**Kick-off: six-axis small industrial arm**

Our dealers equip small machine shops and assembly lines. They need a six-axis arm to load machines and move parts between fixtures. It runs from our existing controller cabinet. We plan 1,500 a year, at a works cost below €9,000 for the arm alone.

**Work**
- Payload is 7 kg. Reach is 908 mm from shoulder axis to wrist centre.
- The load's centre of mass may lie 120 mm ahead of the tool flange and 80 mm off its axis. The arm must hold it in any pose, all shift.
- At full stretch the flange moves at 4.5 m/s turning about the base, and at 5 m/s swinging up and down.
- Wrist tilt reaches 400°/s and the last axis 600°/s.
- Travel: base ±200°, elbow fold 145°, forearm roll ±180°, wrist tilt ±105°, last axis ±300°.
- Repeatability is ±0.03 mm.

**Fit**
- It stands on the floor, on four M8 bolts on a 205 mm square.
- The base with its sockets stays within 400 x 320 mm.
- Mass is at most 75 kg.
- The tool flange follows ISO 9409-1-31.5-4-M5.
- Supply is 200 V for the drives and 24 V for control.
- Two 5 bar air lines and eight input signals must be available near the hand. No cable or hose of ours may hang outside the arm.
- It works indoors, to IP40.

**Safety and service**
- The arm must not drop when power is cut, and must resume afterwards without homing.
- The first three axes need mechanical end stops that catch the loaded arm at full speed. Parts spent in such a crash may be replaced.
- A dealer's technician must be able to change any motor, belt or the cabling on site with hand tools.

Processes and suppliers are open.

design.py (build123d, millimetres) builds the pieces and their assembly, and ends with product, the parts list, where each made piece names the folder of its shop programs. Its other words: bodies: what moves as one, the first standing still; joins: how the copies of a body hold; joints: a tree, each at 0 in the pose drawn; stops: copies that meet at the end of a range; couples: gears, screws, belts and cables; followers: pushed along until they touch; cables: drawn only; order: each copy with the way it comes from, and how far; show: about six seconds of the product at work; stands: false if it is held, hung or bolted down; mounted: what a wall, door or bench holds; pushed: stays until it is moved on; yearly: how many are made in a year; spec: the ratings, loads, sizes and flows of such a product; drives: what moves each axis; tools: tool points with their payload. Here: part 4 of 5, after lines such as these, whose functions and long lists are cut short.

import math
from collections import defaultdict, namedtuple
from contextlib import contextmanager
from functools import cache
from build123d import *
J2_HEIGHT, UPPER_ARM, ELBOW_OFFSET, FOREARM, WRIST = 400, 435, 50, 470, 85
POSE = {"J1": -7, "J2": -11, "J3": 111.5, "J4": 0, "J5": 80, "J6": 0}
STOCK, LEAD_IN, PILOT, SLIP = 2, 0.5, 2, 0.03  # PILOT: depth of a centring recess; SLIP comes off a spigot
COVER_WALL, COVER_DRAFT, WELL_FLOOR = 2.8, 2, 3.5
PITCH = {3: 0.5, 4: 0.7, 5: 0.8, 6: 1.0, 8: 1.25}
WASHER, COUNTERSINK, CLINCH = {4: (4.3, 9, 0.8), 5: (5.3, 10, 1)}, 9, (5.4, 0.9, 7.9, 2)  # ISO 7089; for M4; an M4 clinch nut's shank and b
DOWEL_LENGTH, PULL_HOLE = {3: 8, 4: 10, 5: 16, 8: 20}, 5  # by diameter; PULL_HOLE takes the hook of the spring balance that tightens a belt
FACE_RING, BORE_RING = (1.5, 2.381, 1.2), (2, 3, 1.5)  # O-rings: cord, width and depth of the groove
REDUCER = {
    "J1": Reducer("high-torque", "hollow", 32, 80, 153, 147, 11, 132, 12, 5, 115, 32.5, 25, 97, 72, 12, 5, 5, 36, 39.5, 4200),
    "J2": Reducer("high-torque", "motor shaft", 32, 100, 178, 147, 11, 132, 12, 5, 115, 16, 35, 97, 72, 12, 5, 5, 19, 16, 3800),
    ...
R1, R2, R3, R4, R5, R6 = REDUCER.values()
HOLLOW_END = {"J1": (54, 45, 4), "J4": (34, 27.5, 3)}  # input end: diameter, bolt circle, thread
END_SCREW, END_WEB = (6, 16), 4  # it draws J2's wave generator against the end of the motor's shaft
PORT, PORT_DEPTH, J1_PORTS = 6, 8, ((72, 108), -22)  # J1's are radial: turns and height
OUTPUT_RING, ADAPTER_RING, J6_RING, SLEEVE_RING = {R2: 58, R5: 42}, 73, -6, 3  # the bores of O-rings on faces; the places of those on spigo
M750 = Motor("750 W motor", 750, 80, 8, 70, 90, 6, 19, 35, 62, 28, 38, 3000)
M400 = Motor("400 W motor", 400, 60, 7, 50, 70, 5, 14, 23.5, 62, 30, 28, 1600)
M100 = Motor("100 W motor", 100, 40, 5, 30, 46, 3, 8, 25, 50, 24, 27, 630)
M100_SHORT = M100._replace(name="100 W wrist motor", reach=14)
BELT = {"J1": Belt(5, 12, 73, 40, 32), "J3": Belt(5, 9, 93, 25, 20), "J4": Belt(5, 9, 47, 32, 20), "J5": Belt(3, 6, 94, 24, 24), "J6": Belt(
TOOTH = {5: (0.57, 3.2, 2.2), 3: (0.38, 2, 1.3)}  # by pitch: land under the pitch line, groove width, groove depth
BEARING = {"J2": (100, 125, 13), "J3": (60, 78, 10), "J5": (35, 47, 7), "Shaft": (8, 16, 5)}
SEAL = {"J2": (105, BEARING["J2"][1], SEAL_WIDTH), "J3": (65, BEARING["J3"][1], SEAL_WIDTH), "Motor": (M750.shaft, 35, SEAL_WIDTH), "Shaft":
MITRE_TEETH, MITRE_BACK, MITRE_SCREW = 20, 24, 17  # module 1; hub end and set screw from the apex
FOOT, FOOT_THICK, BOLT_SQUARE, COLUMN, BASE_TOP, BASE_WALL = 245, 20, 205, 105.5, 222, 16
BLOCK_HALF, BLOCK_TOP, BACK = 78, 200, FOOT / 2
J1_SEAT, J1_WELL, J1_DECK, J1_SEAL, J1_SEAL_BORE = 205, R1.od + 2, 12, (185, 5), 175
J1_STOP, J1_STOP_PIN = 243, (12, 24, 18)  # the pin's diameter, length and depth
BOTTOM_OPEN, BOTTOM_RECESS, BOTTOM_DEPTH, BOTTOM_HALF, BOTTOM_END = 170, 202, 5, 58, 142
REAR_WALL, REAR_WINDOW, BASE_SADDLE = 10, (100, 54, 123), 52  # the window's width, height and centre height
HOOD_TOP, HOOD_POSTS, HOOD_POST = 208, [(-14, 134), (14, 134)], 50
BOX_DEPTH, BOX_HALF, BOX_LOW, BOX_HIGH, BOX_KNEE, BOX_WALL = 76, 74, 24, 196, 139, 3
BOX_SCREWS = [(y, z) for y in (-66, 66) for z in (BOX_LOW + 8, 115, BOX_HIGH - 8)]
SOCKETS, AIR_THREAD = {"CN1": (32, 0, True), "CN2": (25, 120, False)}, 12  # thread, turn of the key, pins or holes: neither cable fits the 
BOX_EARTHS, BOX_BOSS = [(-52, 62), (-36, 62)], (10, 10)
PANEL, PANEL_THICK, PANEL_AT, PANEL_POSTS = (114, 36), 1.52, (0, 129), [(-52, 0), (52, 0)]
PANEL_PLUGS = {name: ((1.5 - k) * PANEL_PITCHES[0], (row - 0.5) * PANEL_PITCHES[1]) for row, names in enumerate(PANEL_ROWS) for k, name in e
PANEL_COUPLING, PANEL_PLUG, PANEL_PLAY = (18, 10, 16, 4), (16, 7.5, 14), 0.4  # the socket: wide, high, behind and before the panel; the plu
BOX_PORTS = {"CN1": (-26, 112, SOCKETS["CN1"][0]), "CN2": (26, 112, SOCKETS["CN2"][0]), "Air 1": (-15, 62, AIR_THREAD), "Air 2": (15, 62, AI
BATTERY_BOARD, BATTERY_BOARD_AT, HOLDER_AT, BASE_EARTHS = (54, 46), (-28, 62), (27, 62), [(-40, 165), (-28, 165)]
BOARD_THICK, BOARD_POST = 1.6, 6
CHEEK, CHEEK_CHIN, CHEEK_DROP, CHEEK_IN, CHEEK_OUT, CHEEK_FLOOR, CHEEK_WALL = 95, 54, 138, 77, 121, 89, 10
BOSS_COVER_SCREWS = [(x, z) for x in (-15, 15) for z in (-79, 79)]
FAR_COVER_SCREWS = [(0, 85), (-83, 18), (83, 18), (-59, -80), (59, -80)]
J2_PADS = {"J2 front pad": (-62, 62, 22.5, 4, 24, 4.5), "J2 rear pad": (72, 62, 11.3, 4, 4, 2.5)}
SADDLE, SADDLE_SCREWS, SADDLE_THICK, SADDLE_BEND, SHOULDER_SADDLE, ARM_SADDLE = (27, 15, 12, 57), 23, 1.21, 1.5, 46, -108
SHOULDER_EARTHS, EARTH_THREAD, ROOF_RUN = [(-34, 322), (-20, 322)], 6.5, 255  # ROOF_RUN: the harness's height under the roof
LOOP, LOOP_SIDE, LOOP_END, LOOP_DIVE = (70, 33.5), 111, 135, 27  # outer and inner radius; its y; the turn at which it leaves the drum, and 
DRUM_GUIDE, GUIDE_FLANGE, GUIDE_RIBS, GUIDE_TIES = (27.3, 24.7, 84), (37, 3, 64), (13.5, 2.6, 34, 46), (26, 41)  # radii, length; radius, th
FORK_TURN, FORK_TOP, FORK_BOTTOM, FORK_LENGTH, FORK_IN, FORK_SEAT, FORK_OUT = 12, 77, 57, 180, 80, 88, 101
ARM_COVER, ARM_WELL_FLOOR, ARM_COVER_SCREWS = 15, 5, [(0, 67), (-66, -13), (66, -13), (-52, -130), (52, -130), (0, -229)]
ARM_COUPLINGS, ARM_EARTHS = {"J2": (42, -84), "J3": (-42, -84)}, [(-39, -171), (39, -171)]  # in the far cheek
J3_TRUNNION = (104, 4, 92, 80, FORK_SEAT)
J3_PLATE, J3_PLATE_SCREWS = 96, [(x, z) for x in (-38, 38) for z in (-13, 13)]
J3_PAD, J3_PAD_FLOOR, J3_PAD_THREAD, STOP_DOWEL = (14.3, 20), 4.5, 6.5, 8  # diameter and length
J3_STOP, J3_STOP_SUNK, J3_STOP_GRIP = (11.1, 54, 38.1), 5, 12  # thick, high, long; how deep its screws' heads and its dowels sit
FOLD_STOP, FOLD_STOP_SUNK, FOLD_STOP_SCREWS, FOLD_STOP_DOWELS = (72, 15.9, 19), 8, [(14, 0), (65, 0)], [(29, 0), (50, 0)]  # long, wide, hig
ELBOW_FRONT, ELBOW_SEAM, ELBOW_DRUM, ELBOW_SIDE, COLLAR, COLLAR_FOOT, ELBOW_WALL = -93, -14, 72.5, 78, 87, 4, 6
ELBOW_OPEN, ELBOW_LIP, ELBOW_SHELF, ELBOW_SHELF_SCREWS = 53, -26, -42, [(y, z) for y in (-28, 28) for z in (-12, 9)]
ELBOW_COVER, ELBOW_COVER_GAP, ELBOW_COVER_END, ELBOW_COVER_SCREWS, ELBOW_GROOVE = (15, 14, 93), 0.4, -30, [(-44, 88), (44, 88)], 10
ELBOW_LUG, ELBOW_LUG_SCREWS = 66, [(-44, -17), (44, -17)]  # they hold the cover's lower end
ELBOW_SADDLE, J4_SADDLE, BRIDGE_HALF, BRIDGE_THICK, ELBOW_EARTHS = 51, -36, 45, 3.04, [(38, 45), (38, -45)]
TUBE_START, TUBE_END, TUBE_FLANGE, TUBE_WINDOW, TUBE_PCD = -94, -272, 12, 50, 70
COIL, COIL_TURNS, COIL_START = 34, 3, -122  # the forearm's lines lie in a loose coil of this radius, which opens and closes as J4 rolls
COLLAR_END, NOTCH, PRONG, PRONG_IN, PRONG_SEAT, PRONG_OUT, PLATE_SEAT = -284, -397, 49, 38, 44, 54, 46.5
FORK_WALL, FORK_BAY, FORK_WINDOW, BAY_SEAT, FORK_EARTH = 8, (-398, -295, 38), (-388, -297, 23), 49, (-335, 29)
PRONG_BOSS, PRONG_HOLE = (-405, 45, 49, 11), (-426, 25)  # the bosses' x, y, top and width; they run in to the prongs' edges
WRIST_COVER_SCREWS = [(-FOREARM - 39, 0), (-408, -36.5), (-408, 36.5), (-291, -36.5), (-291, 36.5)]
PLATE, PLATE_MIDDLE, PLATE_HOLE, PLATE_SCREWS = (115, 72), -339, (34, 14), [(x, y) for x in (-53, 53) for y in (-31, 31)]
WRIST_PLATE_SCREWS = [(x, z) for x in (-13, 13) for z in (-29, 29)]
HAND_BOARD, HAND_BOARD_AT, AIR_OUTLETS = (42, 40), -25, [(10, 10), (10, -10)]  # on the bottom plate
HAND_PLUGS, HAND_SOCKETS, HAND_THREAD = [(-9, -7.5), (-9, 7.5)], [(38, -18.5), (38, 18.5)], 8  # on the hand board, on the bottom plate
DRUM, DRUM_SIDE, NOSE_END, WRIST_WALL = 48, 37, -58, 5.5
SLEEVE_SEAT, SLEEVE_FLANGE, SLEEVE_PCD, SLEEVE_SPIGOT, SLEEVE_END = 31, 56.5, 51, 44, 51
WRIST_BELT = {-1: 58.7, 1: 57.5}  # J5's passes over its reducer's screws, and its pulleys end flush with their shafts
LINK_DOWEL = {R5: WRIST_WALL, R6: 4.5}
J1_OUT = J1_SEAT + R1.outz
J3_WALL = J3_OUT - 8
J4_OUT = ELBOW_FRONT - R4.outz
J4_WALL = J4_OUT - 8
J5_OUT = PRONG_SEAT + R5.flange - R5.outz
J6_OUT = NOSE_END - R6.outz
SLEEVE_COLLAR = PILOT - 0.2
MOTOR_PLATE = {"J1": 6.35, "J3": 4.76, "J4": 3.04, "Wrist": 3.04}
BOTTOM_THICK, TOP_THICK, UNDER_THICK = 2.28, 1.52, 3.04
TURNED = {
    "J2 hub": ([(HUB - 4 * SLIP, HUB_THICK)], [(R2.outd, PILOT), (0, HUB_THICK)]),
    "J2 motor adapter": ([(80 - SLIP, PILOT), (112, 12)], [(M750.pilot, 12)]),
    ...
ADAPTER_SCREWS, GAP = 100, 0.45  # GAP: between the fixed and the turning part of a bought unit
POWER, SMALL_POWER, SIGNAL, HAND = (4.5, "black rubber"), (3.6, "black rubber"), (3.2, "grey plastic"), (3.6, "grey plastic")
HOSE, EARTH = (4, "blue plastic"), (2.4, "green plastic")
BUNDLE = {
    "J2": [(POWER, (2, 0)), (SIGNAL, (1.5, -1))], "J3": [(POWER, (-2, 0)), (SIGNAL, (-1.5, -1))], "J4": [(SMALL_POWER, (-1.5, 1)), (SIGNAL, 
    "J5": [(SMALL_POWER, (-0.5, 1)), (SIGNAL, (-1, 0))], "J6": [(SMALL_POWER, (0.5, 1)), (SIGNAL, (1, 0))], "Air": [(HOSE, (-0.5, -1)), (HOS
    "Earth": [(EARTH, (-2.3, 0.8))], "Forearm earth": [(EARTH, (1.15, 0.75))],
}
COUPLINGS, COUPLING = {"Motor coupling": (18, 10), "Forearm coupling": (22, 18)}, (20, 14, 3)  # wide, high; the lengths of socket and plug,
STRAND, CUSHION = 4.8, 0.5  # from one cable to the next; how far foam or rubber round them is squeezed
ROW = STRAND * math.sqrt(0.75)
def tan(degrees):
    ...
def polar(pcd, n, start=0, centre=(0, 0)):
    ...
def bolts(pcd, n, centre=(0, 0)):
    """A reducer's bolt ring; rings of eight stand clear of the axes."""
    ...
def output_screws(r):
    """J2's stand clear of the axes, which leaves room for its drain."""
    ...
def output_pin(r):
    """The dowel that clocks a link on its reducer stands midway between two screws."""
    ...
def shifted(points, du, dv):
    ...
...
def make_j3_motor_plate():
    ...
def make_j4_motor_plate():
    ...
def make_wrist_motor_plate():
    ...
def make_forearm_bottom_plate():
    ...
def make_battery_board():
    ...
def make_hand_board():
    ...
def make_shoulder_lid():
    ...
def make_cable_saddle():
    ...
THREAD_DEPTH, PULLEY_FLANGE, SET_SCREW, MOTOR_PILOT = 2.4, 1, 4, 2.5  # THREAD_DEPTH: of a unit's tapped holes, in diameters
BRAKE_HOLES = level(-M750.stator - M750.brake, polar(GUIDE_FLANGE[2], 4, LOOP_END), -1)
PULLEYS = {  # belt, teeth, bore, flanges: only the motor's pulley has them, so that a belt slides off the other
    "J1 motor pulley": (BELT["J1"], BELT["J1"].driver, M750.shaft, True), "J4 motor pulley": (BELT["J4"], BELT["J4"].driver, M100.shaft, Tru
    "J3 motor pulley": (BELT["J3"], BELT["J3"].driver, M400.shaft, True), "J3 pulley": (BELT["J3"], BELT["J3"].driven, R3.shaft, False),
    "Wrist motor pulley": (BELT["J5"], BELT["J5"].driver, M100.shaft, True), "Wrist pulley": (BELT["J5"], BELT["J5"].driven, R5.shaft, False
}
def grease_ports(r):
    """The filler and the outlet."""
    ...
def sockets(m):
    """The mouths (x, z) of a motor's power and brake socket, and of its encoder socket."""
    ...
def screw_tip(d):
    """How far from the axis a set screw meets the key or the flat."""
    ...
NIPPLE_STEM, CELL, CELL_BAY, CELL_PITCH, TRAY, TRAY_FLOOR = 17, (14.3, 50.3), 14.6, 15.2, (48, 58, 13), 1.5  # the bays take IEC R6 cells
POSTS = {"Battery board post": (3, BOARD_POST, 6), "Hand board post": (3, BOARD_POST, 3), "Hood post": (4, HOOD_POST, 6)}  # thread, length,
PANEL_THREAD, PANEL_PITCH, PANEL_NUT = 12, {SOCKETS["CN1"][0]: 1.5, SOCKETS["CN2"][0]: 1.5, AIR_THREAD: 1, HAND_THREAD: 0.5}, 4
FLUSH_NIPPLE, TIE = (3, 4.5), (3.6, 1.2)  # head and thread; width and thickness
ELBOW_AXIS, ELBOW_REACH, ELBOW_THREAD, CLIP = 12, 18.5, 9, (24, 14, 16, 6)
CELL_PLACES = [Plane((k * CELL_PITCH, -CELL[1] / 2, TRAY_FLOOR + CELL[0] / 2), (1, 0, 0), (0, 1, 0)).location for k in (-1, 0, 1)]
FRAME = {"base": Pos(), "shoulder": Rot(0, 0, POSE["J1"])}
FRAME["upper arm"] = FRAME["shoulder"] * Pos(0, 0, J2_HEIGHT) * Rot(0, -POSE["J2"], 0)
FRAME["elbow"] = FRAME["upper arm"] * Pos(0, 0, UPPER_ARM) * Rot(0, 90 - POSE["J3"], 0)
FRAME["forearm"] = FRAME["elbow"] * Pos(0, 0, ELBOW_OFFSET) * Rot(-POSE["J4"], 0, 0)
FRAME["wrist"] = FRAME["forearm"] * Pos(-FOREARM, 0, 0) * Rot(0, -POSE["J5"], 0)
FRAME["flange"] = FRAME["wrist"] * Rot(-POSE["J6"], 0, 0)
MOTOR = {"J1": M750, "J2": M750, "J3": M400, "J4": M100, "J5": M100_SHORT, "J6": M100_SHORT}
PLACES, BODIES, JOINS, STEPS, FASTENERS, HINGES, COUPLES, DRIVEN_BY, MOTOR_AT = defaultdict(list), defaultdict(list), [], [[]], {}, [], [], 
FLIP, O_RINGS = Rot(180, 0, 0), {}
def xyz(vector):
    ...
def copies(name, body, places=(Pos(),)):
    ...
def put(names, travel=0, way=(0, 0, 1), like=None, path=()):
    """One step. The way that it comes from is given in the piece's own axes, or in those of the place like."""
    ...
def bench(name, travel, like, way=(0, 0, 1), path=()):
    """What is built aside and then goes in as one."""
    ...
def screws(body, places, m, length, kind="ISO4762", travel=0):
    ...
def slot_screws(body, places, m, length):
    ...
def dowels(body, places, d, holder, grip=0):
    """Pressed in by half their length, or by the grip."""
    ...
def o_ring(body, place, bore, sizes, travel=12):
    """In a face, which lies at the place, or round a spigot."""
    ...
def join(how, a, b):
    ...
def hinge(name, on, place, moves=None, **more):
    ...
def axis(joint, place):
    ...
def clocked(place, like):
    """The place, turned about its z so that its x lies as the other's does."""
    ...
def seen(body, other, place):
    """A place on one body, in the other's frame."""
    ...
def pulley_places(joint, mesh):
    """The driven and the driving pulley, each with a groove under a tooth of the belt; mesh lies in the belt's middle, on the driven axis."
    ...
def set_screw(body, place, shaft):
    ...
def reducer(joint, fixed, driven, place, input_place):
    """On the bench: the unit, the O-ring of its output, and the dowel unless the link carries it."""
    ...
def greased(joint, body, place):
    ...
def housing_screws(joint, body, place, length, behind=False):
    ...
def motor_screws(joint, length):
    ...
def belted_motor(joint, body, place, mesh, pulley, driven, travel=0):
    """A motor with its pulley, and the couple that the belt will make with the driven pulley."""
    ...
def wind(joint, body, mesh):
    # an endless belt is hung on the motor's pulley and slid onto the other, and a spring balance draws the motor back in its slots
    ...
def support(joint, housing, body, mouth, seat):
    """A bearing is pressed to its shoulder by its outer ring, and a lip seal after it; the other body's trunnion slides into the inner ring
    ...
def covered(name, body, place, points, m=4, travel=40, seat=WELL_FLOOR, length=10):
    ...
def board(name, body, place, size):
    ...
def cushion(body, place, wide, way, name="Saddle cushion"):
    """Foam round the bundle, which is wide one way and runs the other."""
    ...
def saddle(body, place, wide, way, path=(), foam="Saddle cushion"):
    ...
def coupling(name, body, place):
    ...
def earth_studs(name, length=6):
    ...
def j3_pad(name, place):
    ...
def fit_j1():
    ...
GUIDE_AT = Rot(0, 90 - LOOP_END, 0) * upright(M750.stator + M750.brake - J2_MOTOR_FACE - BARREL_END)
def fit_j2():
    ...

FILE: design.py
def fit_j3():
    axis("J3", FORK * upright(-FORK_SEAT))
    seat, far = FORK * flank(-FORK_SEAT - R3.flange, way=1)[0], FORK * upright(FORK_SEAT + J3_TRUNNION[1])
    mesh = FORK * upright(-FORK_SEAT - M400.reach + BELT["J3"].width / 2 + 0.3 + PULLEY_FLANGE) * Rot(0, 0, -90)
    wheel, plate_at = pulley_places("J3", mesh)[0], FORK * upright(-FORK_SEAT, J3_MOTOR)
    dowels("upper arm", within(J3_STOP_PLACE, level(0, J3_STOP_DOWELS)), STOP_DOWEL, ["Upper arm-1"], J3_STOP_GRIP)
    put(copies("J3 stop", "upper arm", [J3_STOP_PLACE]), 20)
    screws("upper arm", within(J3_STOP_PLACE, level(J3_STOP[0] - J3_STOP_SUNK, J3_STOP_SCREWS)), 5, 14)
    j3_pad("J3 pad", J3_STOP_PLACE * J3_PAD_PLACE)
    dowels("upper arm", within(FOLD_PLACE, level(0, FOLD_STOP_DOWELS)), STOP_DOWEL, ["Upper arm-1"], CHEEK_PLATE)
    put(copies("J3 fold stop", "upper arm", [FOLD_PLACE]), 20)
    screws("upper arm", within(FOLD_PLACE, level(FOLD_STOP[2] - FOLD_STOP_SUNK, FOLD_STOP_SCREWS)), 5, 20)
    j3_pad("J3 fold pad", FOLD_PLACE * FOLD_PAD_PLACE)
    elbow = put(copies("Elbow", "elbow"), 200, like=FRAME["upper arm"] * FORK)
    with bench("J3 reducer", 80, FRAME["upper arm"] * seat, (0, 0, -1)):
        reducer("J3", "upper arm", "elbow", seat, clocked(seat, wheel))
        greased("J3", "upper arm", seat)
    housing_screws("J3", "upper arm", seat, 16, True)
    screws("elbow", flank(-J3_WALL, bolts(R3.opcd, R3.on), 1), R3.om, 16)
    support("J3", elbow, "elbow", upright(ELBOW_SIDE), "upper arm")
    put(copies("J3 trunnion", "upper arm", [far * FLIP]), 60, (0, 0, -1))
    screws("upper arm", within(far, level(0, polar(J3_TRUNNION[2], 6))), 4, 12)
    pulley = put(copies("J3 pulley", "J3 input", [wheel]), 25)
    set_screw("J3 input", wheel, R3.shaft)
    with bench("J3 motor", 170, FRAME["upper arm"] * plate_at):  # with its two leads plugged on
        put(copies("J3 motor plate", "upper arm", [plate_at]))
        belted_motor("J3", "upper arm", plate_at * Rot(0, 0, -90), mesh, "J3 motor pulley", ("J3 input", pulley[0]), 40)
        motor_screws("J3", 12)
    slot_screws("upper arm", within(plate_at, level(MOTOR_PLATE["J3"], J3_PLATE_SCREWS)), 5, 14)
    wind("J3", "upper arm", mesh)


def fit_j4():
    seat = end(ELBOW_FRONT, [J4_CENTRE])[0]
    axis("J4", seat)
    pulley_foot = seat * Pos(0, 0, PILOT - R4.end - length_of("J4 pulley"))
    mesh = pulley_foot * Pos(0, 0, TURNED["J4 pulley"][0][0][1] / 2) * Rot(0, 0, 90)
    wheel, plate_at = clocked(pulley_foot, pulley_places("J4", mesh)[0]), end(ELBOW_SHELF, [(0, J4_MOTOR)], 1)[0]
    with bench("J4 reducer", 70, FRAME["elbow"] * seat):
        reducer("J4", "elbow", "forearm", seat, clocked(seat, wheel))
        greased("J4", "elbow", seat)
        pulley = put(copies("J4 pulley", "J4 input", [wheel]), 20, (0, 0, -1))
        screws("J4 input", within(wheel, level(0, polar(HOLLOW_END["J4"][1], 6), -1)), 3, 16)
    housing_screws("J4", "elbow", seat, 16)
    with bench("J4 motor", 170, FRAME["elbow"] * plate_at):
        put(copies("J4 motor plate", "elbow", [plate_at]))
        belted_motor("J4", "elbow", plate_at * Pos(0, 0, MOTOR_PLATE["J4"]) * FLIP, mesh, "J4 motor pulley", ("J4 input", pulley[0]), 40)
        motor_screws("J4", 8)
    slot_screws("elbow", within(plate_at, level(MOTOR_PLATE["J4"], shifted(ELBOW_SHELF_SCREWS, 0, -J4_MOTOR))), 4, 10)
    wind("J4", "elbow", mesh)
    put(copies("J4 cable sleeve", "forearm", end(J4_OUT - SLEEVE_COLLAR, way=1)), 80, (0, 0, -1))
    tube = put(copies("Forearm tube", "forearm"), 40, (-1, 0, 0))
    screws("forearm", end(J4_WALL, bolts(R4.opcd, R4.on)), R4.om, 16, travel=180)
    dowels("forearm", end(TUBE_END, TUBE_DOWELS), DOWEL[0], tube)
    fork = put(copies("Forearm fork", "forearm"), 30, (-1, 0, 0))
    screws("forearm", end(TUBE_END - FORK_WALL, TUBE_SCREWS), 6, 20, travel=150)
    join("press", put(copies("Hole plug", "forearm", end(NOTCH, TUBE_SCREWS)), 20), fork)
    bush = copies("Harness bush", "forearm", [Plane((TUBE_END + TUBE_FLANGE, 0, 0), (0, -1, 0), (-1, 0, 0)).location])
    join("press", put(bush, path=[(0, 0, 45), (0, 90, 0)]), tube)  # it closes round the lines once they are threaded
    screws("forearm", flank(PRONG_SEAT + STOCK, [PRONG_HOLE]), 3, SET_SCREW, "ISO4026")  # it blanks the hole


def fit_wrist():
    axis("J5", flank(-PRONG_SEAT, [J5_CENTRE])[0])
    axis("J6", end(NOSE_END)[0])
    mesh = {side: flank(side * WRIST_BELT[side], [J5_CENTRE])[0] for side in (-1, 1)}
    tilt, cross = pulley_places("J5", mesh[-1])[0], seen("forearm", "wrist", pulley_places("J6", mesh[1])[0])
    seat, sleeve_at = flank(-PRONG_SEAT - R5.flange, [J5_CENTRE], 1)[0], flank(SLEEVE_START)[0]
    with bench("wrist housing", 130, FRAME["forearm"], (-1, 0, 0)):  # the anvil reaches in through the sleeve's seat
        housing = put(copies("Wrist housing", "wrist"))
        dowels("wrist", flank(-J5_OUT, output_pin(R5)), R5.pin, housing, LINK_DOWEL[R5])
    with bench("J5 reducer", 60, FRAME["forearm"] * seat, (0, 0, -1)):
        reducer("J5", "forearm", "wrist", seat, clocked(seat, tilt))
        greased("J5", "forearm", seat)
    housing_screws("J5", "forearm", seat, 12, True)
    screws("wrist", flank(WRIST_WALL - J5_OUT, bolts(R5.opcd, R5.on), 1), R5.om, 16, travel=95)
    driven = {-1: ("J5 input", put(copies("Wrist pulley", "J5 input", [tilt]), 20)[0])}
    set_screw("J5 input", tilt, R5.shaft)
    hinge("cross shaft", "wrist", sleeve_at)
    gear_at = clocked(flank(0, way=1)[0], cross)
    with bench("wrist sleeve", 70, FRAME["wrist"] * sleeve_at):
        sleeve = put(copies("Wrist sleeve", "wrist", [sleeve_at]))
        o_ring("wrist", sleeve_at * Pos(0, 0, SLEEVE_RING) * FLIP, SLEEVE_SPIGOT - 2 * BORE_RING[2], BORE_RING)
        join("press", put(copies("Shaft lip seal", "wrist", [sleeve_at * Pos(0, 0, TURNED["Wrist sleeve"][1][1][1]) * FLIP]), 25), sleeve)
        for lift, way in ((0, -1), (length_of("Wrist sleeve") - BEARING["Shaft"][2], 1)):
            place = [sleeve_at * Pos(0, 0, lift)]
            rings = put(copies("Shaft bearing outer ring", "wrist", place) + copies("Shaft bearing inner ring", "cross shaft", place), 15, (0, 0, way))
            join("press", rings[:1], sleeve)
        put(copies("Cross shaft", "cross shaft", [gear_at * Pos(0, 0, SLEEVE_END - TURNED["Cross shaft"][0][0][1])]), 60)
        gear = put(copies("Mitre gear", "cross shaft", [gear_at]), 25, (0, 0, -1))
        set_screw("cross shaft", gear_at * Pos(0, 0, MITRE_SCREW), BEARING["Shaft"][0])
        driven[1] = ("cross shaft", put(copies("Wrist pulley", "cross shaft", [cross]), 20)[0])
        set_screw("cross shaft", cross, BEARING["Shaft"][0])
    screws("wrist", within(sleeve_at, level(SLEEVE_RIM, polar(SLEEVE_PCD, 4, 45))), 3, 10)
    holder_at = flank(PRONG_SEAT + R5.flange - length_of("J5 bearing holder"), [J5_CENTRE])[0]
    with bench("J5 bearing", 40, FRAME["forearm"] * holder_at):
        holder = put(copies("J5 bearing holder", "forearm", [holder_at]))
        rings = put(copies("J5 bearing outer ring", "forearm", [holder_at]) + copies("J5 bearing inner ring", "wrist", [seen("forearm", "wrist", holder_at)]), 20, (0, 0, -1))
        join("press", rings[:1], holder)
    screws("forearm", within(holder_at, level(length_of("J5 bearing holder"), J5_HOLDER_SCREWS)), R5.m, 12)
    nose, turn = end(NOSE_END)[0], Vector(-1, 0, 0).get_signed_angle(cross.x_axis.direction, Vector(0, 1, 0))
    mate_at = end(0)[0] * Rot(0, 0, 180 / MITRE_TEETH - turn)
    with bench("J6 reducer", 70, FRAME["wrist"] * nose):
        reducer("J6", "wrist", "flange", nose, clocked(nose, mate_at))
        o_ring("wrist", nose * Pos(0, 0, J6_RING) * FLIP, R6.body - 2 * BORE_RING[2], BORE_RING, 55)
        mate = put(copies("Mitre gear", "J6 input", [mate_at]), 25, (0, 0, -1))
        set_screw("J6 input", mate_at * Pos(0, 0, MITRE_SCREW), R6.shaft)
    COUPLES.append({"follows": "cross shaft", "drive": "J6 input", "ratio": -1, "between": gear + mate})
    housing_screws("J6", "wrist", nose, 12)
    for port in WRIST_PORTS:
        put(copies("Screw plug", "wrist", [port]), 15)
    flange_at = end(J6_OUT + PILOT)[0]
    with bench("tool flange", 20, FRAME["flange"] * flange_at):  # its rim lies on a ring anvil
        flange = put(copies("Tool flange", "flange", [flange_at]))
        dowels("flange", within(flange_at, level(PILOT, output_pin(R6), -1)), R6.pin, flange, LINK_DOWEL[R6])
    screws("flange", within(flange_at, level(TOOL_RIM - TOOL_SUNK, bolts(R6.opcd, R6.on))), R6.om, 10)
    for side, joint in ((-1, "J5"), (1, "J6")):
        plate_at = flank(side * BAY_SEAT, [(WRIST_MOTOR[side], 0)])[0]
        with bench(joint + " motor", 130, FRAME["forearm"] * plate_at):
            put(copies("Wrist motor plate", "forearm", [plate_at]))
            belted_motor(joint, "forearm", plate_at * Rot(0, 0, -90 * side), mesh[side], "Wrist motor pulley", driven[side], 30)
            motor_screws(joint, 8)
        slot_screws("forearm", within(plate_at, level(MOTOR_PLATE["Wrist"], WRIST_PLATE_SCREWS)), 4, 10)
        wind(joint, "forearm", mesh[side])


REAR = end(BACK, way=1)[0]

UNDER_PLATE = Pos(PLATE_MIDDLE, 0, -PLATE_SEAT)
PANEL_PLACE = REAR * Pos(*PANEL_AT, BOX_DEPTH - BOX_WALL - BOX_BOSS[1] - HOOD_POST)
EARTHS = {  # the stud of the wire that comes, and of the wire that goes on; each is on bare metal, and holds one terminal with one wire
    "box": ("base", within(REAR, BOX_STUDS)),
    "base": ("base", within(REAR, level(0, BASE_EARTHS))),
    "shoulder": ("shoulder", [upright(CHEEK_FLOOR, z, x) for x, z in SHOULDER_EARTHS]),
    "upper arm": ("upper arm", [FORK * upright(FORK_SEAT + STOCK, z, x) for x, z in ARM_EARTHS]),
    "elbow": ("elbow", [Pos(x, y, BRIDGE_SEAT) * Rot(0, 0, 180 * (y < 0)) for x, y in ELBOW_EARTHS]),
    "forearm": ("forearm", [upright(-BAY_SEAT, *FORK_EARTH[::-1]) * Rot(0, 0, 90)]),
}


def fit_electrics():
    place = end(BACK - REAR_WALL, [(0, BASE_SADDLE)])[0]
    foam = cushion("base", place, (0, 1, 0), (0, 0, -1))
    with bench("base saddle", 0, place, path=[(0, 0, 20), (0, BASE_SADDLE - REAR_WINDOW[2], 0), (0, 0, -70)]):  # in through the rear window, and screwed from outside
        strap = put(copies("Cable saddle", "base", [place]))
        join("press", put(copies("Clinch nut", "base", within(place, level(SADDLE_THICK, polar(2 * SADDLE_SCREWS, 2)))), 10), strap)
    join("clamp", foam, strap)
    screws("base", end(BACK, BASE_SADDLE_SCREWS, 1), 4, 14, "ISO10642")
    saddle("shoulder", SLANT * upright(CHEEK_FLOOR, SHOULDER_SADDLE), SLANT.x_axis.direction, SLANT.z_axis.direction, [(0, 0, 23), (0, 15, 0), (0, 0, 20)])
    for z in GUIDE_TIES:
        STEPS[-1].append({"put": copies("Cable tie", "upper arm", [GUIDE_AT * Pos(0, 0, z)]), "in_place": "tied"})
        join("tie", STEPS[-1][-1]["put"], ["J2 loop guide-1"])
    saddle("upper arm", FORK * upright(FORK_SEAT + STOCK, ARM_SADDLE), FORK.x_axis.direction, FORK.z_axis.direction)
    for x, z in ARM_COUPLINGS.values():
        coupling("Motor coupling", "upper arm", FORK * upright(FORK_SEAT + STOCK, z, x))
    with bench("harness bridge", 130, FRAME["elbow"], (1, 0, 0)):  # behind the elbow, on the slack of the forearm's coil
        put(copies("Harness bridge", "elbow", [Pos(0, 0, BRIDGE_SEAT)]))
        coupling("Forearm coupling", "elbow", Pos(0, 0, BRIDGE_TOP) * Rot(0, 0, -90))
        saddle("elbow", Pos(J4_SADDLE, 0, BRIDGE_TOP) * Rot(0, 0, 90), (0, -1, 0), (-1, 0, 0), foam="Forearm cushion")
    screws("elbow", level(BRIDGE_TOP, BRIDGE_SCREWS), 4, 10)
    saddle("elbow", Pos(ELBOW_SADDLE, 0, BRIDGE_TOP) * Rot(0, 0, 90), (0, -1, 0), (-1, 0, 0))
    earth_studs("base", 8)
    for name in ("shoulder", "upper arm", "elbow", "forearm"):
        earth_studs(name)
    with bench("hand plate", 40, FRAME["forearm"], (0, 0, -1)):
        put(copies("Forearm bottom plate", "forearm", [UNDER_PLATE * Pos(0, 0, -UNDER_THICK)]))
        board("Hand board", "forearm", UNDER_PLATE * Pos(HAND_BOARD_AT, 0, 0), HAND_BOARD)
        put(copies("Air elbow", "forearm", within(UNDER_PLATE, level(0, AIR_OUTLETS))), 15)
        put(copies(f"Lock nut M{AIR_THREAD}", "forearm", within(UNDER_PLATE, level(-UNDER_THICK, AIR_OUTLETS, -1))), 15)
        put(copies("Hand socket", "forearm", within(UNDER_PLATE, level(-UNDER_THICK, HAND_SOCKETS, -1))), 20)
        put(copies(f"Lock nut M{HAND_THREAD}", "forearm", within(UNDER_PLATE, level(0, HAND_SOCKETS))), 15)
    screws("forearm", within(UNDER_PLATE, level(-UNDER_THICK, PLATE_SCREWS, -1)), 3, 8, "ISO7380")
    board("Battery board", "base", REAR * Pos(*BATTERY_BOARD_AT), BATTERY_BOARD)
    holder = REAR * Pos(*HOLDER_AT)
    tray = put(copies("Cell tray", "base", [holder]) + copies("Cell contacts", "base", [holder]), 30)
    screws("base", within(REAR, level(TRAY_FLOOR, HOLDER_SCREWS)), 3, 8, "ISO7380")
    join("snap", put(copies("Cell", "base", within(holder, CELL_PLACES)), 30, like=holder), tray)
    with bench("connector box", 60, REAR):
        put(copies("Connector box", "base", [REAR]))
        earth_studs("box")
        for name, (y, z, d) in BOX_PORTS.items():
            outside, inside = REAR * Pos(y, z, BOX_DEPTH), REAR * Pos(y, z, BOX_DEPTH - BOX_WALL)
            if name in SOCKETS:
                put(copies(name + " socket", "base", [inside]), 35, (0, 0, -1))
            else:
                put(copies("Air union", "base", [outside]), 25)
            put(copies(f"Lock nut M{d}", "base", [outside if name in SOCKETS else inside * FLIP]), 30)
        put(copies("Hood post", "base", within(REAR, BOX_POSTS)), 12)
        with bench("plug panel", 40, REAR, (0, 0, -1)):
            panel = put(copies("Plug panel", "base", [PANEL_PLACE * Pos(0, 0, -PANEL_THICK)]))
            join("snap", put(copies("Panel coupling", "base", within(PANEL_PLACE, level(0, PANEL_PLUGS.values()))), 25), panel)
        screws("base", within(PANEL_PLACE, level(-PANEL_THICK, PANEL_POSTS, -1)), 4, 8, "ISO7380")
    screws("base", within(REAR, level(WELL_FLOOR, BOX_SCREWS)), 4, 10)


def fit_covers():
    put(copies("Bottom plate", "base", [Pos(0, 0, BOTTOM_DEPTH - BOTTOM_THICK)]), 20, (0, 0, -1))
    screws("base", level(BOTTOM_DEPTH - BOTTOM_THICK, BOTTOM_SCREWS, -1), 4, 8, "ISO7380")
    screws("base", level(FOOT_THICK, FOOT_EARTH), 4, 6, "ISO7380")
    covered("Boss cover", "shoulder", upright(-CHEEK_OUT, J2_HEIGHT), BOSS_COVER_SCREWS, 3)
    covered("Shoulder cover", "shoulder", upright(CHEEK_OUT, J2_HEIGHT), FAR_COVER_SCREWS)
    covered("Elbow cover", "elbow", ELBOW_COVER_PLACE, ELBOW_COVER_SCREWS, travel=130)
    screws("elbow", end(ELBOW_LUG + WELL_FLOOR, ELBOW_LUG_SCREWS, 1), 4, 10, travel=50)
    for side in (-1, 1):
        covered("Arm cover", "upper arm", FORK * upright(side * FORK_OUT), ARM_COVER_SCREWS, seat=ARM_WELL_FLOOR, length=12)
        covered("Wrist cover", "forearm", flank(side * PRONG_OUT)[0], WRIST_COVER_SCREWS)
    top = Pos(PLATE_MIDDLE, 0, PLATE_SEAT)
    lid = put(copies("Forearm top plate", "forearm", [top]), 20)
    join("snap", put(copies("Blind grommet", "forearm", [top * Pos(PLATE_HOLE[0], 0, TOP_THICK)]), 15), lid)
    screws("forearm", within(top, level(TOP_THICK, PLATE_SCREWS)), 3, 8)
    clip = level(ELBOW_TOP, ELBOW_TOP_HOLES[1:])[0]
    put(copies("Cable clip", "elbow", [clip]), 15)
    screws("elbow", within(clip, level(CLIP[3])), 4, 12)


for stage in (fit_j1, fit_j2, fit_j3, fit_j4, fit_wrist, fit_electrics, fit_covers):
    stage()


# The harness

BASE_RUN, CHEEK_RUN, ARM_RUN = (floor + way * SADDLE[1] / 2 for floor, way in ((BACK - REAR_WALL, -1), (CHEEK_FLOOR, 1), (FORK_SEAT + STOCK, 1)))  # under the saddles
FAN, UNDER_PANEL = TUBE_END - 13, 103  # where the bundle parts, past its bush; the height at which the hoses and two wires pass the plug panel
BOARD_PLUGS, PLUG_HEIGHT = {"cells": (8, -12), "encoders": (-8, 12)}, 7  # on the battery board


def in_fork(*points):
    return [(FORK * Pos(*point)).position for point in points]


def on_slant(*lengths):
    return [(SLANT * Pos(0, CHEEK_RUN, length)).position for length in lengths]


def stations(corners, radius=12, wide=(0, 0, 0)):
    """Along a line of corners, at both ends of each bend: the point, the way on, and the way that the bundle is wide."""
    points, wide = [Vector(p) for p in corners], Vector(wide)
    ways = [(b - a).normalized() for a, b in zip(points, points[1:])]
    run = [(points[0], ways[0], wide)]
    for corner, before, after in zip(points[1:], ways, ways[1:]):
        turn = before.get_angle(after)
        run.append((corner - before * radius * tan(turn / 2), before, wide))
        wide = wide.rotate(Axis((0, 0, 0), before.cross(after)), turn)
        run.append((corner + after * radius * tan(turn / 2), after, wide))
    return run + [(points[-1], ways[-1], wide)]


def round_j2(centre, turn, radius, lean=0, y=LOOP_SIDE, dive=0):
    """A station of the loop: it leans inward, and on the drum it dives toward the motor."""
    place = centre * Rot(0, -turn, 0) * Pos(radius, y, 0) * Rot(dive, -lean, 0)
    return place.position, place.z_axis.direction, -place.y_axis.direction


def loop():
    """All of it is free between the saddle and the ties."""
    (outer, inner), steps, dive = LOOP, 12, math.degrees(LOOP_DIVE / LOOP[1])
    sweep = LOOP_SLANT + 360 + POSE["J2"] + LOOP_END - dive
    coil = [(sweep * k / steps - LOOP_SLANT, outer + (inner - outer) * k / steps, 5 * (0 < k < steps)) for k in range(steps + 1)]
    bend = [round_j2(Pos(), LOOP_END, inner, 0, LOOP_SIDE - LOOP_DIVE, 90)]
    return [round_j2(Pos(0, 0, J2_HEIGHT), *at) for at in coil[:steps // 2]], [round_j2(Pos(), turn - POSE["J2"], *at) for turn, *at in coil[steps // 2:]] + bend


def coil(steps=30):
    """The forearm's lines wind out from J4's axis and back to it: 630 lie free between the saddle and the bush, for 200 degrees of roll each way."""
    def at(t, turns=COIL_TURNS):
        ease = math.sin(2 * math.pi * t) / (4 * math.pi)  # they leave and meet the axis gently
        return Rot(360 * turns * (t - ease), 0, 0) * Pos(COIL_START + (TUBE_END + TUBE_FLANGE - COIL_START) * (t + ease), COIL * (1 - math.cos(math.pi * t) ** 4), 0)

    run, ahead = [], Vector(-1, 0, 0)
    for k in range(steps + 1):
        place = at(k / steps)
        way = (at(k / steps + 1e-6).position - at(k / steps - 1e-6).position).normalized() if 0 < k < steps else ahead
        wide = -at(k / steps, COIL_TURNS - 1).y_axis.direction  # laid so that all lines are equally long
        run.append((place.position, way, wide.rotate(Axis((0, 0, 0), ahead.cross(way)), ahead.get_angle(way)) if 0 < k < steps else wide))
    return run


def off_drum(*points):
    return [(Rot(0, -LOOP_END, 0) * Pos(radius, y, 0)).position for radius, y in points]


# The trunk's runs, each on its body. At J1 and J3 it twists about the axis between two clamps; at J2 and J4 it coils.
# The loops in the base let the connector box be drawn 100 off its seat, to change the cells or to reach the plugs.
ARM_SIDE, ELBOW_RUN, ARM_WIDE, DRUM_WIDE = 44, (40, 56, 77), FORK.x_axis.direction, Rot(0, 90 - LOOP_END, 0).x_axis.direction
TRUNK = {
    "base": ("base", stations([(75, 0, 128), (45, 0, 128), (45, 0, 86), (BASE_RUN, 0, 86), (BASE_RUN, 0, 27), (0, 0, 27), (0, 0, 60)], 18.5, (0, 1, 0))),
    "turret": ("shoulder", stations([(0, 0, J1_OUT), (0, 0, ROOF_RUN), (0, 45, ROOF_RUN)], 20, Rot(0, 0, LOOP_SLANT).x_axis.direction)),
    "chin": ("shoulder", stations([(0, 70, ROOF_RUN), *on_slant(0, 21)], 20, SLANT.x_axis.direction)),
    "shoulder saddle": ("shoulder", stations(on_slant(SHOULDER_SADDLE - 7, SHOULDER_SADDLE + 7), wide=SLANT.x_axis.direction) + loop()[0]),
    "drum": ("upper arm", loop()[1] + stations(off_drum((LOOP[1], 66), (LOOP[1], ARM_SIDE), (51, ARM_SIDE)), 17, DRUM_WIDE)),
    "beam": ("upper arm", stations([*off_drum((51, ARM_SIDE), (77, ARM_SIDE)), (44, ARM_SIDE, 135), *in_fork((0, ARM_SIDE, -270), (0, ARM_SIDE, -245))], 24, DRUM_WIDE)),
    "window": ("upper arm", stations(in_fork((0, ARM_SIDE, -235), (0, ARM_SIDE, -215), (0, ARM_RUN, -160), (0, ARM_RUN, -140)), 18, ARM_WIDE)),
    "arm saddle": ("upper arm", stations(in_fork((0, ARM_RUN, ARM_SADDLE - 7), (0, ARM_RUN, ARM_SADDLE + 7)), wide=ARM_WIDE)),
    "trunnion": ("upper arm", stations(in_fork((0, ARM_RUN, -96), (0, ARM_RUN, -90), (0, 102, -58), (0, 102, 0), (0, 83, 0)), 18, ARM_WIDE)),
    "elbow": ("elbow", stations([(0, 60, 0), (0, ELBOW_RUN[0], 0), (0, *ELBOW_RUN[:2]), (20, *ELBOW_RUN[:2])], 19, (1, 0, 0))),
    "elbow saddle": ("elbow", stations([(56, *ELBOW_RUN[:2]), (ELBOW_RUN[2], *ELBOW_RUN[:2]), (ELBOW_RUN[2], 0, ELBOW_OFFSET), (ELBOW_SADDLE - 7, 0, ELBOW_OFFSET)], 20, (0, 0.96, 0.29))),
    "socket": ("elbow", stations([(25, 0, ELBOW_OFFSET), (COUPLING[0] / 2, 0, ELBOW_OFFSET)], wide=(0, -1, 0))),
    "plug": ("elbow", stations([(-COUPLING[0] / 2 - COUPLING[1], 0, ELBOW_OFFSET), (J4_SADDLE - SADDLE[2] / 2, 0, ELBOW_OFFSET)], wide=(0, -1, 0))),
    "forearm": ("forearm", coil()),
}


def strand(body, run, place=(0, 0)):
    """Points and directions of the cable that has this place in a bundle."""
    frame, points = FRAME[body], []
    for point, way, wide in run:
        point = point + wide * place[0] * STRAND + way.cross(wide) * place[1] * ROW
        if not points or (point - points[-1][0]).length > 2:
            points.append((point, way))
    return [[body, xyz((frame * Pos(point)).position), xyz((frame * Pos(way)).position - frame.position)] for point, way in points]


def led(body, corners, radius=12):
    return strand(body, stations(corners, radius))


def trunk(place, first, last):
    names = list(TRUNK)
    return [point for name in names[names.index(first):names.index(last) + 1] for point in strand(*TRUNK[name], place)]


def mouth(joint, which):
    """Of a motor's power socket (0) or encoder socket (1)."""
    x, z = sockets(MOTOR[joint])[which]
    return (MOTOR_AT[joint][1] * Pos(x, 0, z)).position


def lug(name, which, back=0):
    """The end of the barrel of the earth terminal that comes (0) or goes on (1), or a point behind it."""
    return (EARTHS[name][1][which] * Pos(0, -14 - back, 2.2)).position


def swerve(before, after):
    """Two runs that lie alongside each other, joined by an S of two arcs."""
    (body, start, way), stop = before[-1], Vector(after[0][1])
    chord = (stop - Vector(start)).normalized()
    return before + [[body, xyz((Vector(start) + stop) / 2), xyz(chord * 2 * chord.dot(Vector(way)) - Vector(way))]] + after


def harness():
    cables, pins = [], {"CN1": iter(polar(17, 7, 180)), "CN2": iter(polar(17, 8))}

    def port(name):
        y, z = shifted([next(pins[name]) if name in pins else (0, 0)], *BOX_PORTS[name][:2])[0]
        return [["base", xyz((BACK + BOX_DEPTH - PANEL_THREAD, y, z)), [-1, 0, 0]]]

    def cable(kind, through):
        points = [b for a, b in zip([None] + through, through) if not a or math.dist(a[1], b[1]) > 2]
        cables.append({"d": kind[0], "finish": kind[1], "through": points})

    def plug(start, kind, name, aside=0):
        """Lays the short lead from a socket of the box to the panel, and gives the back of the plug that meets it there."""
        (u, v), (*_, behind, before) = PANEL_PLUGS[name], PANEL_COUPLING
        back, front = ([["base", xyz((PANEL_PLACE * Pos(u + aside, v, z)).position), [-1, 0, 0]]] for z in (behind, -before - PANEL_PLUG[2]))
        cable(kind, swerve(port(start), back))
        return front

    def to_hand(start, kind, place, *corners, radius=11.5):
        """Up to the elbow's coupling, and on from its plug."""
        if start:
            cable(kind, swerve(start, trunk(place, "base", "socket")))
        cable(kind, trunk(place, "plug", "forearm") + led("forearm", [*[(x, -place[0] * STRAND, place[1] * ROW) for x in (TUBE_END, FAN)], *corners], radius))

    x, y, z = port("CN1")[0][1]
    cable(EARTH, led("base", [(x, y, z), (x - 18, y, z), (x - 18, BOX_EARTHS[0][0], 100), lug("box", 0, 12), lug("box", 0)], 7.5))
    for which, start in enumerate(("CN1", "CN2")):
        kind, aside, z = (POWER, SIGNAL)[which], 9 * which - 4.5, mouth("J1", which).Z
        x, y, top = plug(start, kind, "J1", aside)[0][1]
        cable(kind, led("base", [(x, y, top), (25, y, top), (25, y, 102), (85, y, 102), (85, y, z), (0, y, z), mouth("J1", which)], 14))
        for joint, (x, z) in ARM_COUPLINGS.items():
            place, side, y = BUNDLE[joint][which][1], math.copysign(1, x), FORK_SEAT + STOCK + COUPLINGS["Motor coupling"][1] / 2
            x, top, lane, at = x + side * aside, z + 26 + 4 * which, side * (16 + 6 * which), mouth(joint, which)
            turn = in_fork((place[0] * STRAND, ARM_RUN, -95), (place[0] * STRAND, ARM_RUN, top), (x, y, top), (x, y, z + COUPLING[0] / 2))
            cable(kind, swerve(plug(start, kind, joint, -side * aside), trunk(place, "base", "arm saddle")) + led("upper arm", turn, 13.7)[1:])
            down = in_fork((x, y, z - COUPLING[0] / 2 - COUPLING[1]), (x, y, -122), (lane, y, -156), (lane, 32, -228))
            down += [(56 + 6 * which, 28, 150), (66 - 10 * which, at.Y, 0), at] if joint == "J2" else [*in_fork((0, at.Y, -232)), at]
            cable(kind, led("upper arm", down, 13.7))
        (kind, place), at = BUNDLE["J4"][which], mouth("J4", which)
        y, z = -place[0] * STRAND, ELBOW_OFFSET + ROW
        way = [(44, y, z), (30, y, z + 3 * which), (24 + 6 * which, 22, 48 + 6 * which), (at.X - 8 * which, 24, 30), (at.X, 42, 22), (at.X, 42, at.Z), at]
        cable(kind, swerve(plug(start, kind, "J4", aside), trunk(place, "base", "elbow saddle")) + led("elbow", way, 11)[1:])
        for joint in ("J5", "J6"):
            (kind, place), at = BUNDLE[joint][which], mouth(joint, which)
            to_hand(plug(start, kind, joint, aside * math.copysign(1, place[0])), kind, place, (FAN - 6, math.copysign(5 + 5 * which, at.Y), 34), (at.X, at.Y, 34), at)
        x, y, z = port(f"Air {which + 1}")[0][1]
        under = led("base", [(x, y, z), (x - 16, y, z), (x - 16, y / 5, UNDER_PANEL), (BACK - 8, y / 5, UNDER_PANEL)], 12.5)
        y, z = AIR_OUTLETS[which][1], ELBOW_AXIS - PLATE_SEAT
        to_hand(under, *BUNDLE["Air"][which], (-294, y, z), (PLATE_MIDDLE + AIR_OUTLETS[which][0] + ELBOW_REACH, y, z), radius=12.5)
    z = BOARD_POST + BOARD_THICK + 2.5 - PLATE_SEAT
    to_hand(plug("CN2", HAND, "Hand"), *BUNDLE["Hand"][0], (-299, 0, z), (PLATE_MIDDLE + HAND_BOARD_AT + HAND_BOARD[0] / 2, 0, z))
    for lead, outlet in zip(shifted(HAND_PLUGS, HAND_BOARD_AT, 0), HAND_SOCKETS):
        way = [(*lead, BOARD_POST + BOARD_THICK + 6), (*lead, 23.5), (*outlet, 23.5), (*outlet, PANEL_THREAD - UNDER_THICK)]
        cable((3, "grey plastic"), led("forearm", [(UNDER_PLATE * Pos(p)).position for p in way], 9.5))
    top = BACK + BOARD_POST + BOARD_THICK + PLUG_HEIGHT
    cells, encoders = shifted(BOARD_PLUGS.values(), *BATTERY_BOARD_AT)
    tray = (HOLDER_AT[0], HOLDER_AT[1] - TRAY[1] / 2 + 0.75)
    way = [(160, 42, UNDER_PANEL), (95, 42, UNDER_PANEL), (95, 20, UNDER_PANEL), (152, 20, UNDER_PANEL), (152, *encoders), (top, *encoders)]
    cable((2.4, "red plastic"), swerve(port("CN2"), led("base", way, 9)))
    cable((3, "black plastic"), led("base", [(BACK + TRAY[2], *tray), (152, *tray), (152, *cells), (top, *cells)], 10))
    # The earth goes from link to link, each wire between two studs of its own
    place, y, arm_side = BUNDLE["Earth"][0][1], BASE_EARTHS[0][0], ARM_EARTHS[0][0] + 18
    way = [lug("box", 1), lug("box", 1, 12), (160, y, UNDER_PANEL), (75, y, UNDER_PANEL), (75, y, lug("base", 0, 10).Z), lug("base", 0, 10), lug("base", 0)]
    cable(EARTH, led("base", way, 8))
    start = led("base", [lug("base", 1), lug("base", 1, 11), lug("base", 1, 11) - (14, 0, 0)], 8)
    cable(EARTH, swerve(start, trunk(place, "base", "turret")) + led("shoulder", [(-12, 50, ROOF_RUN), (-12, 96, ROOF_RUN), lug("shoulder", 0, 51), lug("shoulder", 0)], 8)[1:])
    cable(EARTH, led("shoulder", [lug("shoulder", 1), lug("shoulder", 1, 41), (-2, 100, ROOF_RUN + 12), (3, 100, ROOF_RUN + 24)], 7.5)[:-1] + trunk(place, "shoulder saddle", "beam")
          + led("upper arm", [*in_fork((-12, 48, -240), (-12, 48, -225), (arm_side, 60, -202), (arm_side, 93, -200)), lug("upper arm", 0, 15), lug("upper arm", 0)], 7.5)[1:])
    y, z = -place[0] * STRAND, ELBOW_OFFSET + place[1] * ROW
    cable(EARTH, led("upper arm", [lug("upper arm", 1), lug("upper arm", 1, 15), *in_fork((-12, 104, -200), (-12, 102, -130))], 8) + trunk(place, "arm saddle", "elbow saddle")[:-1]
          + led("elbow", [(ELBOW_SADDLE, y, z), (ELBOW_EARTHS[0][0] - 0.5, y, z), lug("elbow", 0, 6), lug("elbow", 0)], 7.5)[1:])
    cable(EARTH, led("elbow", [lug("elbow", 1), lug("elbow", 1, 10), (23, -9, 47), (COUPLING[0] / 2, -9, 47)], 7.5))
    to_hand(None, *BUNDLE["Forearm earth"][0], (-290, -8, 24), (-305, -26, FORK_EARTH[1]), lug("forearm", 0, 16), lug("forearm", 0), radius=8)
    return cables


# What is made and what is bought

WHITE, DARK = "#e6e6e2 paint", "#33363e paint"
CAST, COVER, STEEL, SHEET, PLATE_STEEL, ALLOY = "aluminium A356", "PC-ABS", "steel C45", "steel DC01", "mild steel S235", "aluminium 6061-T6"
MADE = {
    **dict.fromkeys(["Base", "Shoulder", "Upper arm", "Elbow", "Forearm tube", "Forearm fork", "Wrist housing"], (CAST, WHITE)),
    **dict.fromkeys(["Boss cover", "Shoulder cover", "Arm cover", "Elbow cover", "Wrist cover", "Motor cover"], (COVER, WHITE)),
    "Connector box": ("aluminium A380", DARK),
    **dict.fromkeys(["J2 hub", "J2 motor adapter", "J2 trunnion", "J3 trunnion", "Wrist sleeve", "Cross shaft"], (STEEL, "blackened steel")),
    "Tool flange": (STEEL, "nickel"),
    **dict.fromkeys(["J1 pulley", "J4 pulley", "J5 bearing holder"], (ALLOY, "aluminium")),
    "J3 stop": (PLATE_STEEL, WHITE),
    **dict.fromkeys(["J1 cable sleeve", "J2 loop guide", "J4 cable sleeve", *J2_PADS], ("acetal (POM)", "black plastic")),
    **dict.fromkeys(["J1 motor plate", "J3 motor plate", "J4 motor plate", "Wrist motor plate", "J1 stop dog", "Harness bridge"], (PLATE_STEEL, "zinc steel")),
    **dict.fromkeys(["Bottom plate", "Cable saddle"], (SHEET, "zinc steel")),
    "Shoulder lid": (SHEET, WHITE),
    **dict.fromkeys(["Forearm top plate", "Forearm bottom plate"], ("aluminium 5052-H32", WHITE)),
    **dict.fromkeys(["Battery board", "Hand board"], ("FR4", "green plastic")),
    "J3 fold stop": (PLATE_STEEL, WHITE),
    "J3 pad": ("acetal (POM)", "black plastic"),
    "J3 fold pad": ("acetal (POM)", "black plastic"),
    "J1 buffer": ("PA6", "black plastic"),
    "Plug panel": (SHEET, "zinc steel"),
}


def bought(what, material, finish, grams, threads=()):
    return {"bought": what, "material": material, "finish": finish, "grams": round(grams, 2), **({"threads": list(threads)} if threads else {})}

def thread(places, m, depth, male=False, pitch=None):
    return [{"male": male, "d": m, "pitch": pitch or PITCH[m], "from": xyz(place.position), "to": xyz((place * Pos(0, 0, -depth)).position)} for place in places]


def bought_pieces():
    pieces = {name: {"bought": f"{kind} M{m}x{length}", "finish": "zinc steel" if m <= 4 else "blackened steel"} for name, (kind, m, length) in FASTENERS.items()}
    pieces |= {name: {"bought": "ORING %gx%g" % sizes} for name, sizes in O_RINGS.items()}
    for joint, r in REDUCER.items():
        what = f"strain wave reducer, {r.series} {r.kind} unit {r.size} with crossed roller bearing, {r.ratio} to 1, {r.torque} N m" + ", for oil" * (r is R2)
        rear = thread(level(-r.depth, polar(ADAPTER_SCREWS, 4), -1), 5, THREAD_DEPTH * 5) if r is R2 else thread(grease_ports(r), PORT, PORT_DEPTH)
        _, pcd, m = HOLLOW_END.get(joint, (0, 0, 0))
        pieces[joint + " reducer housing"] = bought(what, "alloy steel", WHITE if r is R6 else "steel", 0.62 * r.grams, rear)
        pieces[joint + " reducer output"] = bought(what, "alloy steel", "ground steel", 0.25 * r.grams, thread(level(r.outz, output_screws(r)), r.om, THREAD_DEPTH * r.om))
        pieces[joint + " reducer input"] = bought(what, "alloy steel", "ground steel", 0.13 * r.grams, m and thread(level(-r.end, polar(pcd, 6), -1), m, THREAD_DEPTH * m))
    for m in (M750, M400, M100, M100_SHORT):
        what = f"AC servo motor {m.watts} W 200 V, {m.frame} frame, shaft {m.shaft} x {m.reach:g}, with 24 V brake and absolute encoder"
        holes = {"rotor": thread(level(m.reach), END_SCREW[0], THREAD_DEPTH * END_SCREW[0]), "brake": thread(BRAKE_HOLES, 4, THREAD_DEPTH * 4)} if m is M750 else {}
        for part, material, finish, share in (("stator", "steel", "black paint", 0.58), ("rotor", "steel", "ground steel", 0.15), ("brake", "steel", "dark grey paint", 0.23), ("encoder", "PBT", "black plastic", 0.04)):
            pieces[f"{m.name} {part}"] = bought(what, material, finish, share * m.grams, holes.get(part, ()))
        if m is M750:
            pieces[m.name + " oil seal"] = bought(what, "rubber NBR", "black rubber", 7)
    for joint, belt in BELT.items():
        what = f"timing belt round-tooth {belt.pitch} mm, {belt.width} wide, endless, {belt.pitch * belt.teeth} long, {belt.teeth} teeth"
        pieces[joint + " belt"] = {**bought(what, "rubber", "black rubber", belt.teeth * belt.width * belt.pitch ** 2 / 1500), "flexible": True}
    for name, (belt, teeth, bore, flanged) in PULLEYS.items():
        root = groove_centre(belt, teeth) - TOOTH[belt.pitch][1] / 2
        grams = math.pi * (root ** 2 - bore ** 2 / 4) * (belt.width + 5) * 0.0027
        pieces[name] = bought(f"timing pulley round-tooth {belt.pitch} mm, {teeth} teeth, {'flanged' if flanged else 'plain'}, bore {bore}", "aluminium 6061", "aluminium", grams, thread(end(root, way=1), 3, root - screw_tip(bore) - 0.5))
    for joint, grams in (("J2", 310), ("J3", 103), ("J5", 30)):
        for ring in ("outer", "inner"):
            pieces[f"{joint} bearing {ring} ring"] = bought("thin section bearing %d x %d x %d, radial, sealed, clearance C3" % BEARING[joint], "bearing steel", "ground steel", grams / 2)
    for joint, grams in (("J2", 40), ("J3", 18), ("Shaft", 1)):
        pieces[joint + " lip seal"] = bought("rotary shaft seal %d x %d x %d, type A, nbr" % SEAL[joint], "rubber", "black rubber", grams)
    for d, pitch in PANEL_PITCH.items():
        pieces[f"Lock nut M{d}"] = bought(f"lock nut M{d} x {pitch:g}", "brass", "nickel", d / 3, thread(level(PANEL_NUT), d, PANEL_NUT, False, pitch))
    for name, what, grams in (("CN1", "30 pins, 250 V 16 A, earth pin leading", 90), ("CN2", "30 female contacts, 60 V 3 A, shielded", 55)):
        d, key, _ = SOCKETS[name]
        threads = thread(level(PANEL_THREAD), d, PANEL_THREAD, True, PANEL_PITCH[d])
        pieces[name + " socket"] = bought(f"circular panel socket M{d}, rear-mounted, key at {key} degrees, {what}", "brass", "nickel", grams, threads)
    for name, (m, length, stud) in POSTS.items():
        threads = thread(level(0), m, stud, True) + thread(level(length), m, min(2 * m, length - 1))
        pieces[name] = bought(f"male-female hexagon standoff M{m} x {length} + {stud}, steel", "steel", "zinc steel", m * m * length / 45, threads)
    holder = "battery holder 3 x AA, a lead to each cell"
    return {
        **pieces,
        **dict.fromkeys(["Shaft bearing outer ring", "Shaft bearing inner ring"], {"bought": "BEARING 688"}),
        "Dowel": {"bought": "ISO2338 5x16"},
        **{f"Dowel {d}x{DOWEL_LENGTH[d]}": {"bought": f"ISO2338 {d}x{DOWEL_LENGTH[d]}"} for d in (3, 4)},
        **{f"Washer M{m}": {"bought": f"ISO7089 M{m}"} for m in WASHER},
        "Clinch nut": {"bought": "CLINCH M4"},
        "J1 stop pin": bought("hardened dowel pin %d m6 x %d, steel, ISO 8734" % J1_STOP_PIN[:2], "alloy steel", "ground steel", 21),
        "Dowel 8x20": bought(f"hardened dowel pin {STOP_DOWEL} m6 x {DOWEL_LENGTH[STOP_DOWEL]}, steel, ISO 8734", "alloy steel", "ground steel", 7.8),
        "Mitre gear": bought("mitre gear, module 1, 20 teeth, bore 8, case-hardened and lapped", "alloy steel", "ground steel", 19, thread(end(BEARING["Shaft"][0], [(0, MITRE_SCREW)], 1), 3, 4)),
        "J1 face seal": bought(f"axial lip seal {J1_SEAL_BORE} x {J1_SEAL[0]} x 8, nbr", "rubber", "black rubber", 16),
        "Grease nipple": bought("lubricating nipple M6, DIN 71412 A, straight, long, for an oil gun", "brass", "brass", 7, thread(level(0), 6, 5.5, True)),
        "Breather": bought("gearbox breather plug M6 with sintered bronze filter", "brass", "brass", 3, thread(level(0), PORT, FLUSH_NIPPLE[1], True)),
        "Flush nipple": bought("grease nipple M6, DIN 3405 A, flush type", "steel", "zinc steel", 1.5, thread(level(0), PORT, FLUSH_NIPPLE[1], True)),
        "Screw plug": bought("screw plug M6 x 6, hexagon socket, with thread sealant", "steel", "zinc steel", 1, thread(level(0), PORT, PORT, True)),
        "Hole plug": bought("push-in blanking plug 11 mm, flat head 14", "rubber", "white rubber", 0.5),
        "Air union": bought("push-in bulkhead union M12, 6 to 4 mm tube", "brass", "nickel", 16, thread(level(0), AIR_THREAD, PANEL_THREAD, True, PANEL_PITCH[AIR_THREAD])),
        "Motor coupling": bought("latching wire-to-wire connector pair on a foot, coded, 6 power contacts 250 V 16 A and 6 signal contacts", "PA66", "black plastic", 10),
        "Panel coupling": bought("latching wire-to-wire connector pair, snap-in for 1.5 mm panels, coded, 6 power contacts 250 V 16 A and 6 signal contacts", "PA66", "black plastic", 8),
        "Forearm coupling": bought("latching hybrid connector pair on a foot, keyed, earth leading, 13 power contacts 250 V 3 A, 22 signal contacts and 2 air ports", "PA66", "black plastic", 18),
        "Cable tie": {**bought("cable tie 3.6 x 300, nylon, 180 N", "PA66", "black plastic", 1.38), "flexible": True},
        "Blind grommet": bought("blind grommet for a 14 mm hole, 1.5 mm sheet", "rubber", "black rubber", 0.6),
        "Hand socket": bought("circular panel socket M8, 6 pins, 30 V 1.5 A", "brass", "nickel", 4, thread(level(0), HAND_THREAD, PANEL_THREAD, True, PANEL_PITCH[HAND_THREAD])),
        "Air elbow": bought("push-in bulkhead elbow M12, 4 mm tube at both ends, 10 bar", "brass", "nickel", 14, thread(level(0), AIR_THREAD, ELBOW_THREAD, True, PANEL_PITCH[AIR_THREAD])),
        "Saddle cushion": bought("self-adhesive foam tape 12 x 2, EPDM", "foam", "black rubber", 0.6),
        "Forearm cushion": bought("self-adhesive foam tape 12 x 2, EPDM", "foam", "black rubber", 0.7),
        "Harness bush": bought("split multi-hole cable insert 51 x 12, EPDM", "rubber", "black rubber", 27),
        "Cell tray": bought(holder, "PP", "black plastic", 8),
        "Cell contacts": {**bought(holder, "spring steel", "nickel", 1.2), "flexible": True},
        "Cell": bought("lithium thionyl chloride cell AA, 3.6 V 2 Ah, with fuse", "steel", "#7a3fa0 plastic", 17),
        "Cable clip": bought("cable tie saddle, screw-on, M4", "PA66", "black plastic", 3),
        "Earth terminal": bought("ring terminal M4, 1.5 mm2", "copper", "tin", 0.8),
    }


def folder(name):
    return name.lower().replace(" ", "_")


if __name__ == "__main__":
    assembly = Compound(children=[
        *[place * make_base() for place in PLACES["Base"]],  # Base
        *[place * make_j1_motor_plate() for place in PLACES["J1 motor plate"]],  # J1 motor plate
        *[place * make_j1_pulley() for place in PLACES["J1 pulley"]],  # J1 pulley
        *[place * make_motor_cover() for place in PLACES["Motor cover"]],  # Motor cover
        *[place * make_j1_stop_dog() for place in PLACES["J1 stop dog"]],  # J1 stop dog
        *[place * make_j1_buffer() for place in PLACES["J1 buffer"]],  # J1 buffer
        *[place * make_j1_cable_sleeve() for place in PLACES["J1 cable sleeve"]],  # J1 cable sleeve
        *[place * make_shoulder() for place in PLACES["Shoulder"]],  # Shoulder
        *[place * make_shoulder_lid() for place in PLACES["Shoulder lid"]],  # Shoulder lid
        *[place * make_j2_front_pad() for place in PLACES["J2 front pad"]],  # J2 front pad
        *[place * make_j2_rear_pad() for place in PLACES["J2 rear pad"]],  # J2 rear pad
        *[place * make_upper_arm() for place in PLACES["Upper arm"]],  # Upper arm
        *[place * make_j2_trunnion() for place in PLACES["J2 trunnion"]],  # J2 trunnion
        *[place * make_j2_motor_adapter() for place in PLACES["J2 motor adapter"]],  # J2 motor adapter
        *[place * make_j2_loop_guide() for place in PLACES["J2 loop guide"]],  # J2 loop guide
        *[place * make_j2_hub() for place in PLACES["J2 hub"]],  # J2 hub
        *[place * make_j3_stop() for place in PLACES["J3 stop"]],  # J3 stop
        *[place * make_j3_fold_stop() for place in PLACES["J3 fold stop"]],  # J3 fold stop
        *[place * make_j3_pad() for place in PLACES["J3 pad"]],  # J3 pad
        *[place * make_j3_fold_pad() for place in PLACES["J3 fold pad"]],  # J3 fold pad
        *[place * make_elbow() for place in PLACES["Elbow"]],  # Elbow
        *[place * make_j3_trunnion() for place in PLACES["J3 trunnion"]],  # J3 trunnion
        *[place * make_j3_motor_plate() for place in PLACES["J3 motor plate"]],  # J3 motor plate
        *[place * make_j4_pulley() for place in PLACES["J4 pulley"]],  # J4 pulley
        *[place * make_j4_motor_plate() for place in PLACES["J4 motor plate"]],  # J4 motor plate
        *[place * make_j4_cable_sleeve() for place in PLACES["J4 cable sleeve"]],  # J4 cable sleeve
        *[place * make_forearm_tube() for place in PLACES["Forearm tube"]],  # Forearm tube
        *[place * make_forearm_fork() for place in PLACES["Forearm fork"]],  # Forearm fork
        *[place * make_wrist_housing() for place in PLACES["Wrist housing"]],  # Wrist housing
        *[place * make_wrist_sleeve() for place in PLACES["Wrist sleeve"]],  # Wrist sleeve
        *[place * make_cross_shaft() for place in PLACES["Cross shaft"]],  # Cross shaft
        *[place * make_j5_bearing_holder() for place in PLACES["J5 bearing holder"]],  # J5 bearing holder
        *[place * make_tool_flange() for place in PLACES["Tool flange"]],  # Tool flange
        *[place * make_wrist_motor_plate() for place in PLACES["Wrist motor plate"]],  # Wrist motor plate
        *[place * make_cable_saddle() for place in PLACES["Cable saddle"]],  # Cable saddle
        *[place * make_harness_bridge() for place in PLACES["Harness bridge"]],  # Harness bridge
        *[place * make_forearm_bottom_plate() for place in PLACES["Forearm bottom plate"]],  # Forearm bottom plate
        *[place * make_hand_board() for place in PLACES["Hand board"]],  # Hand board
        *[place * make_battery_board() for place in PLACES["Battery board"]],  # Battery board
        *[place * make_connector_box() for place in PLACES["Connector box"]],  # Connector box
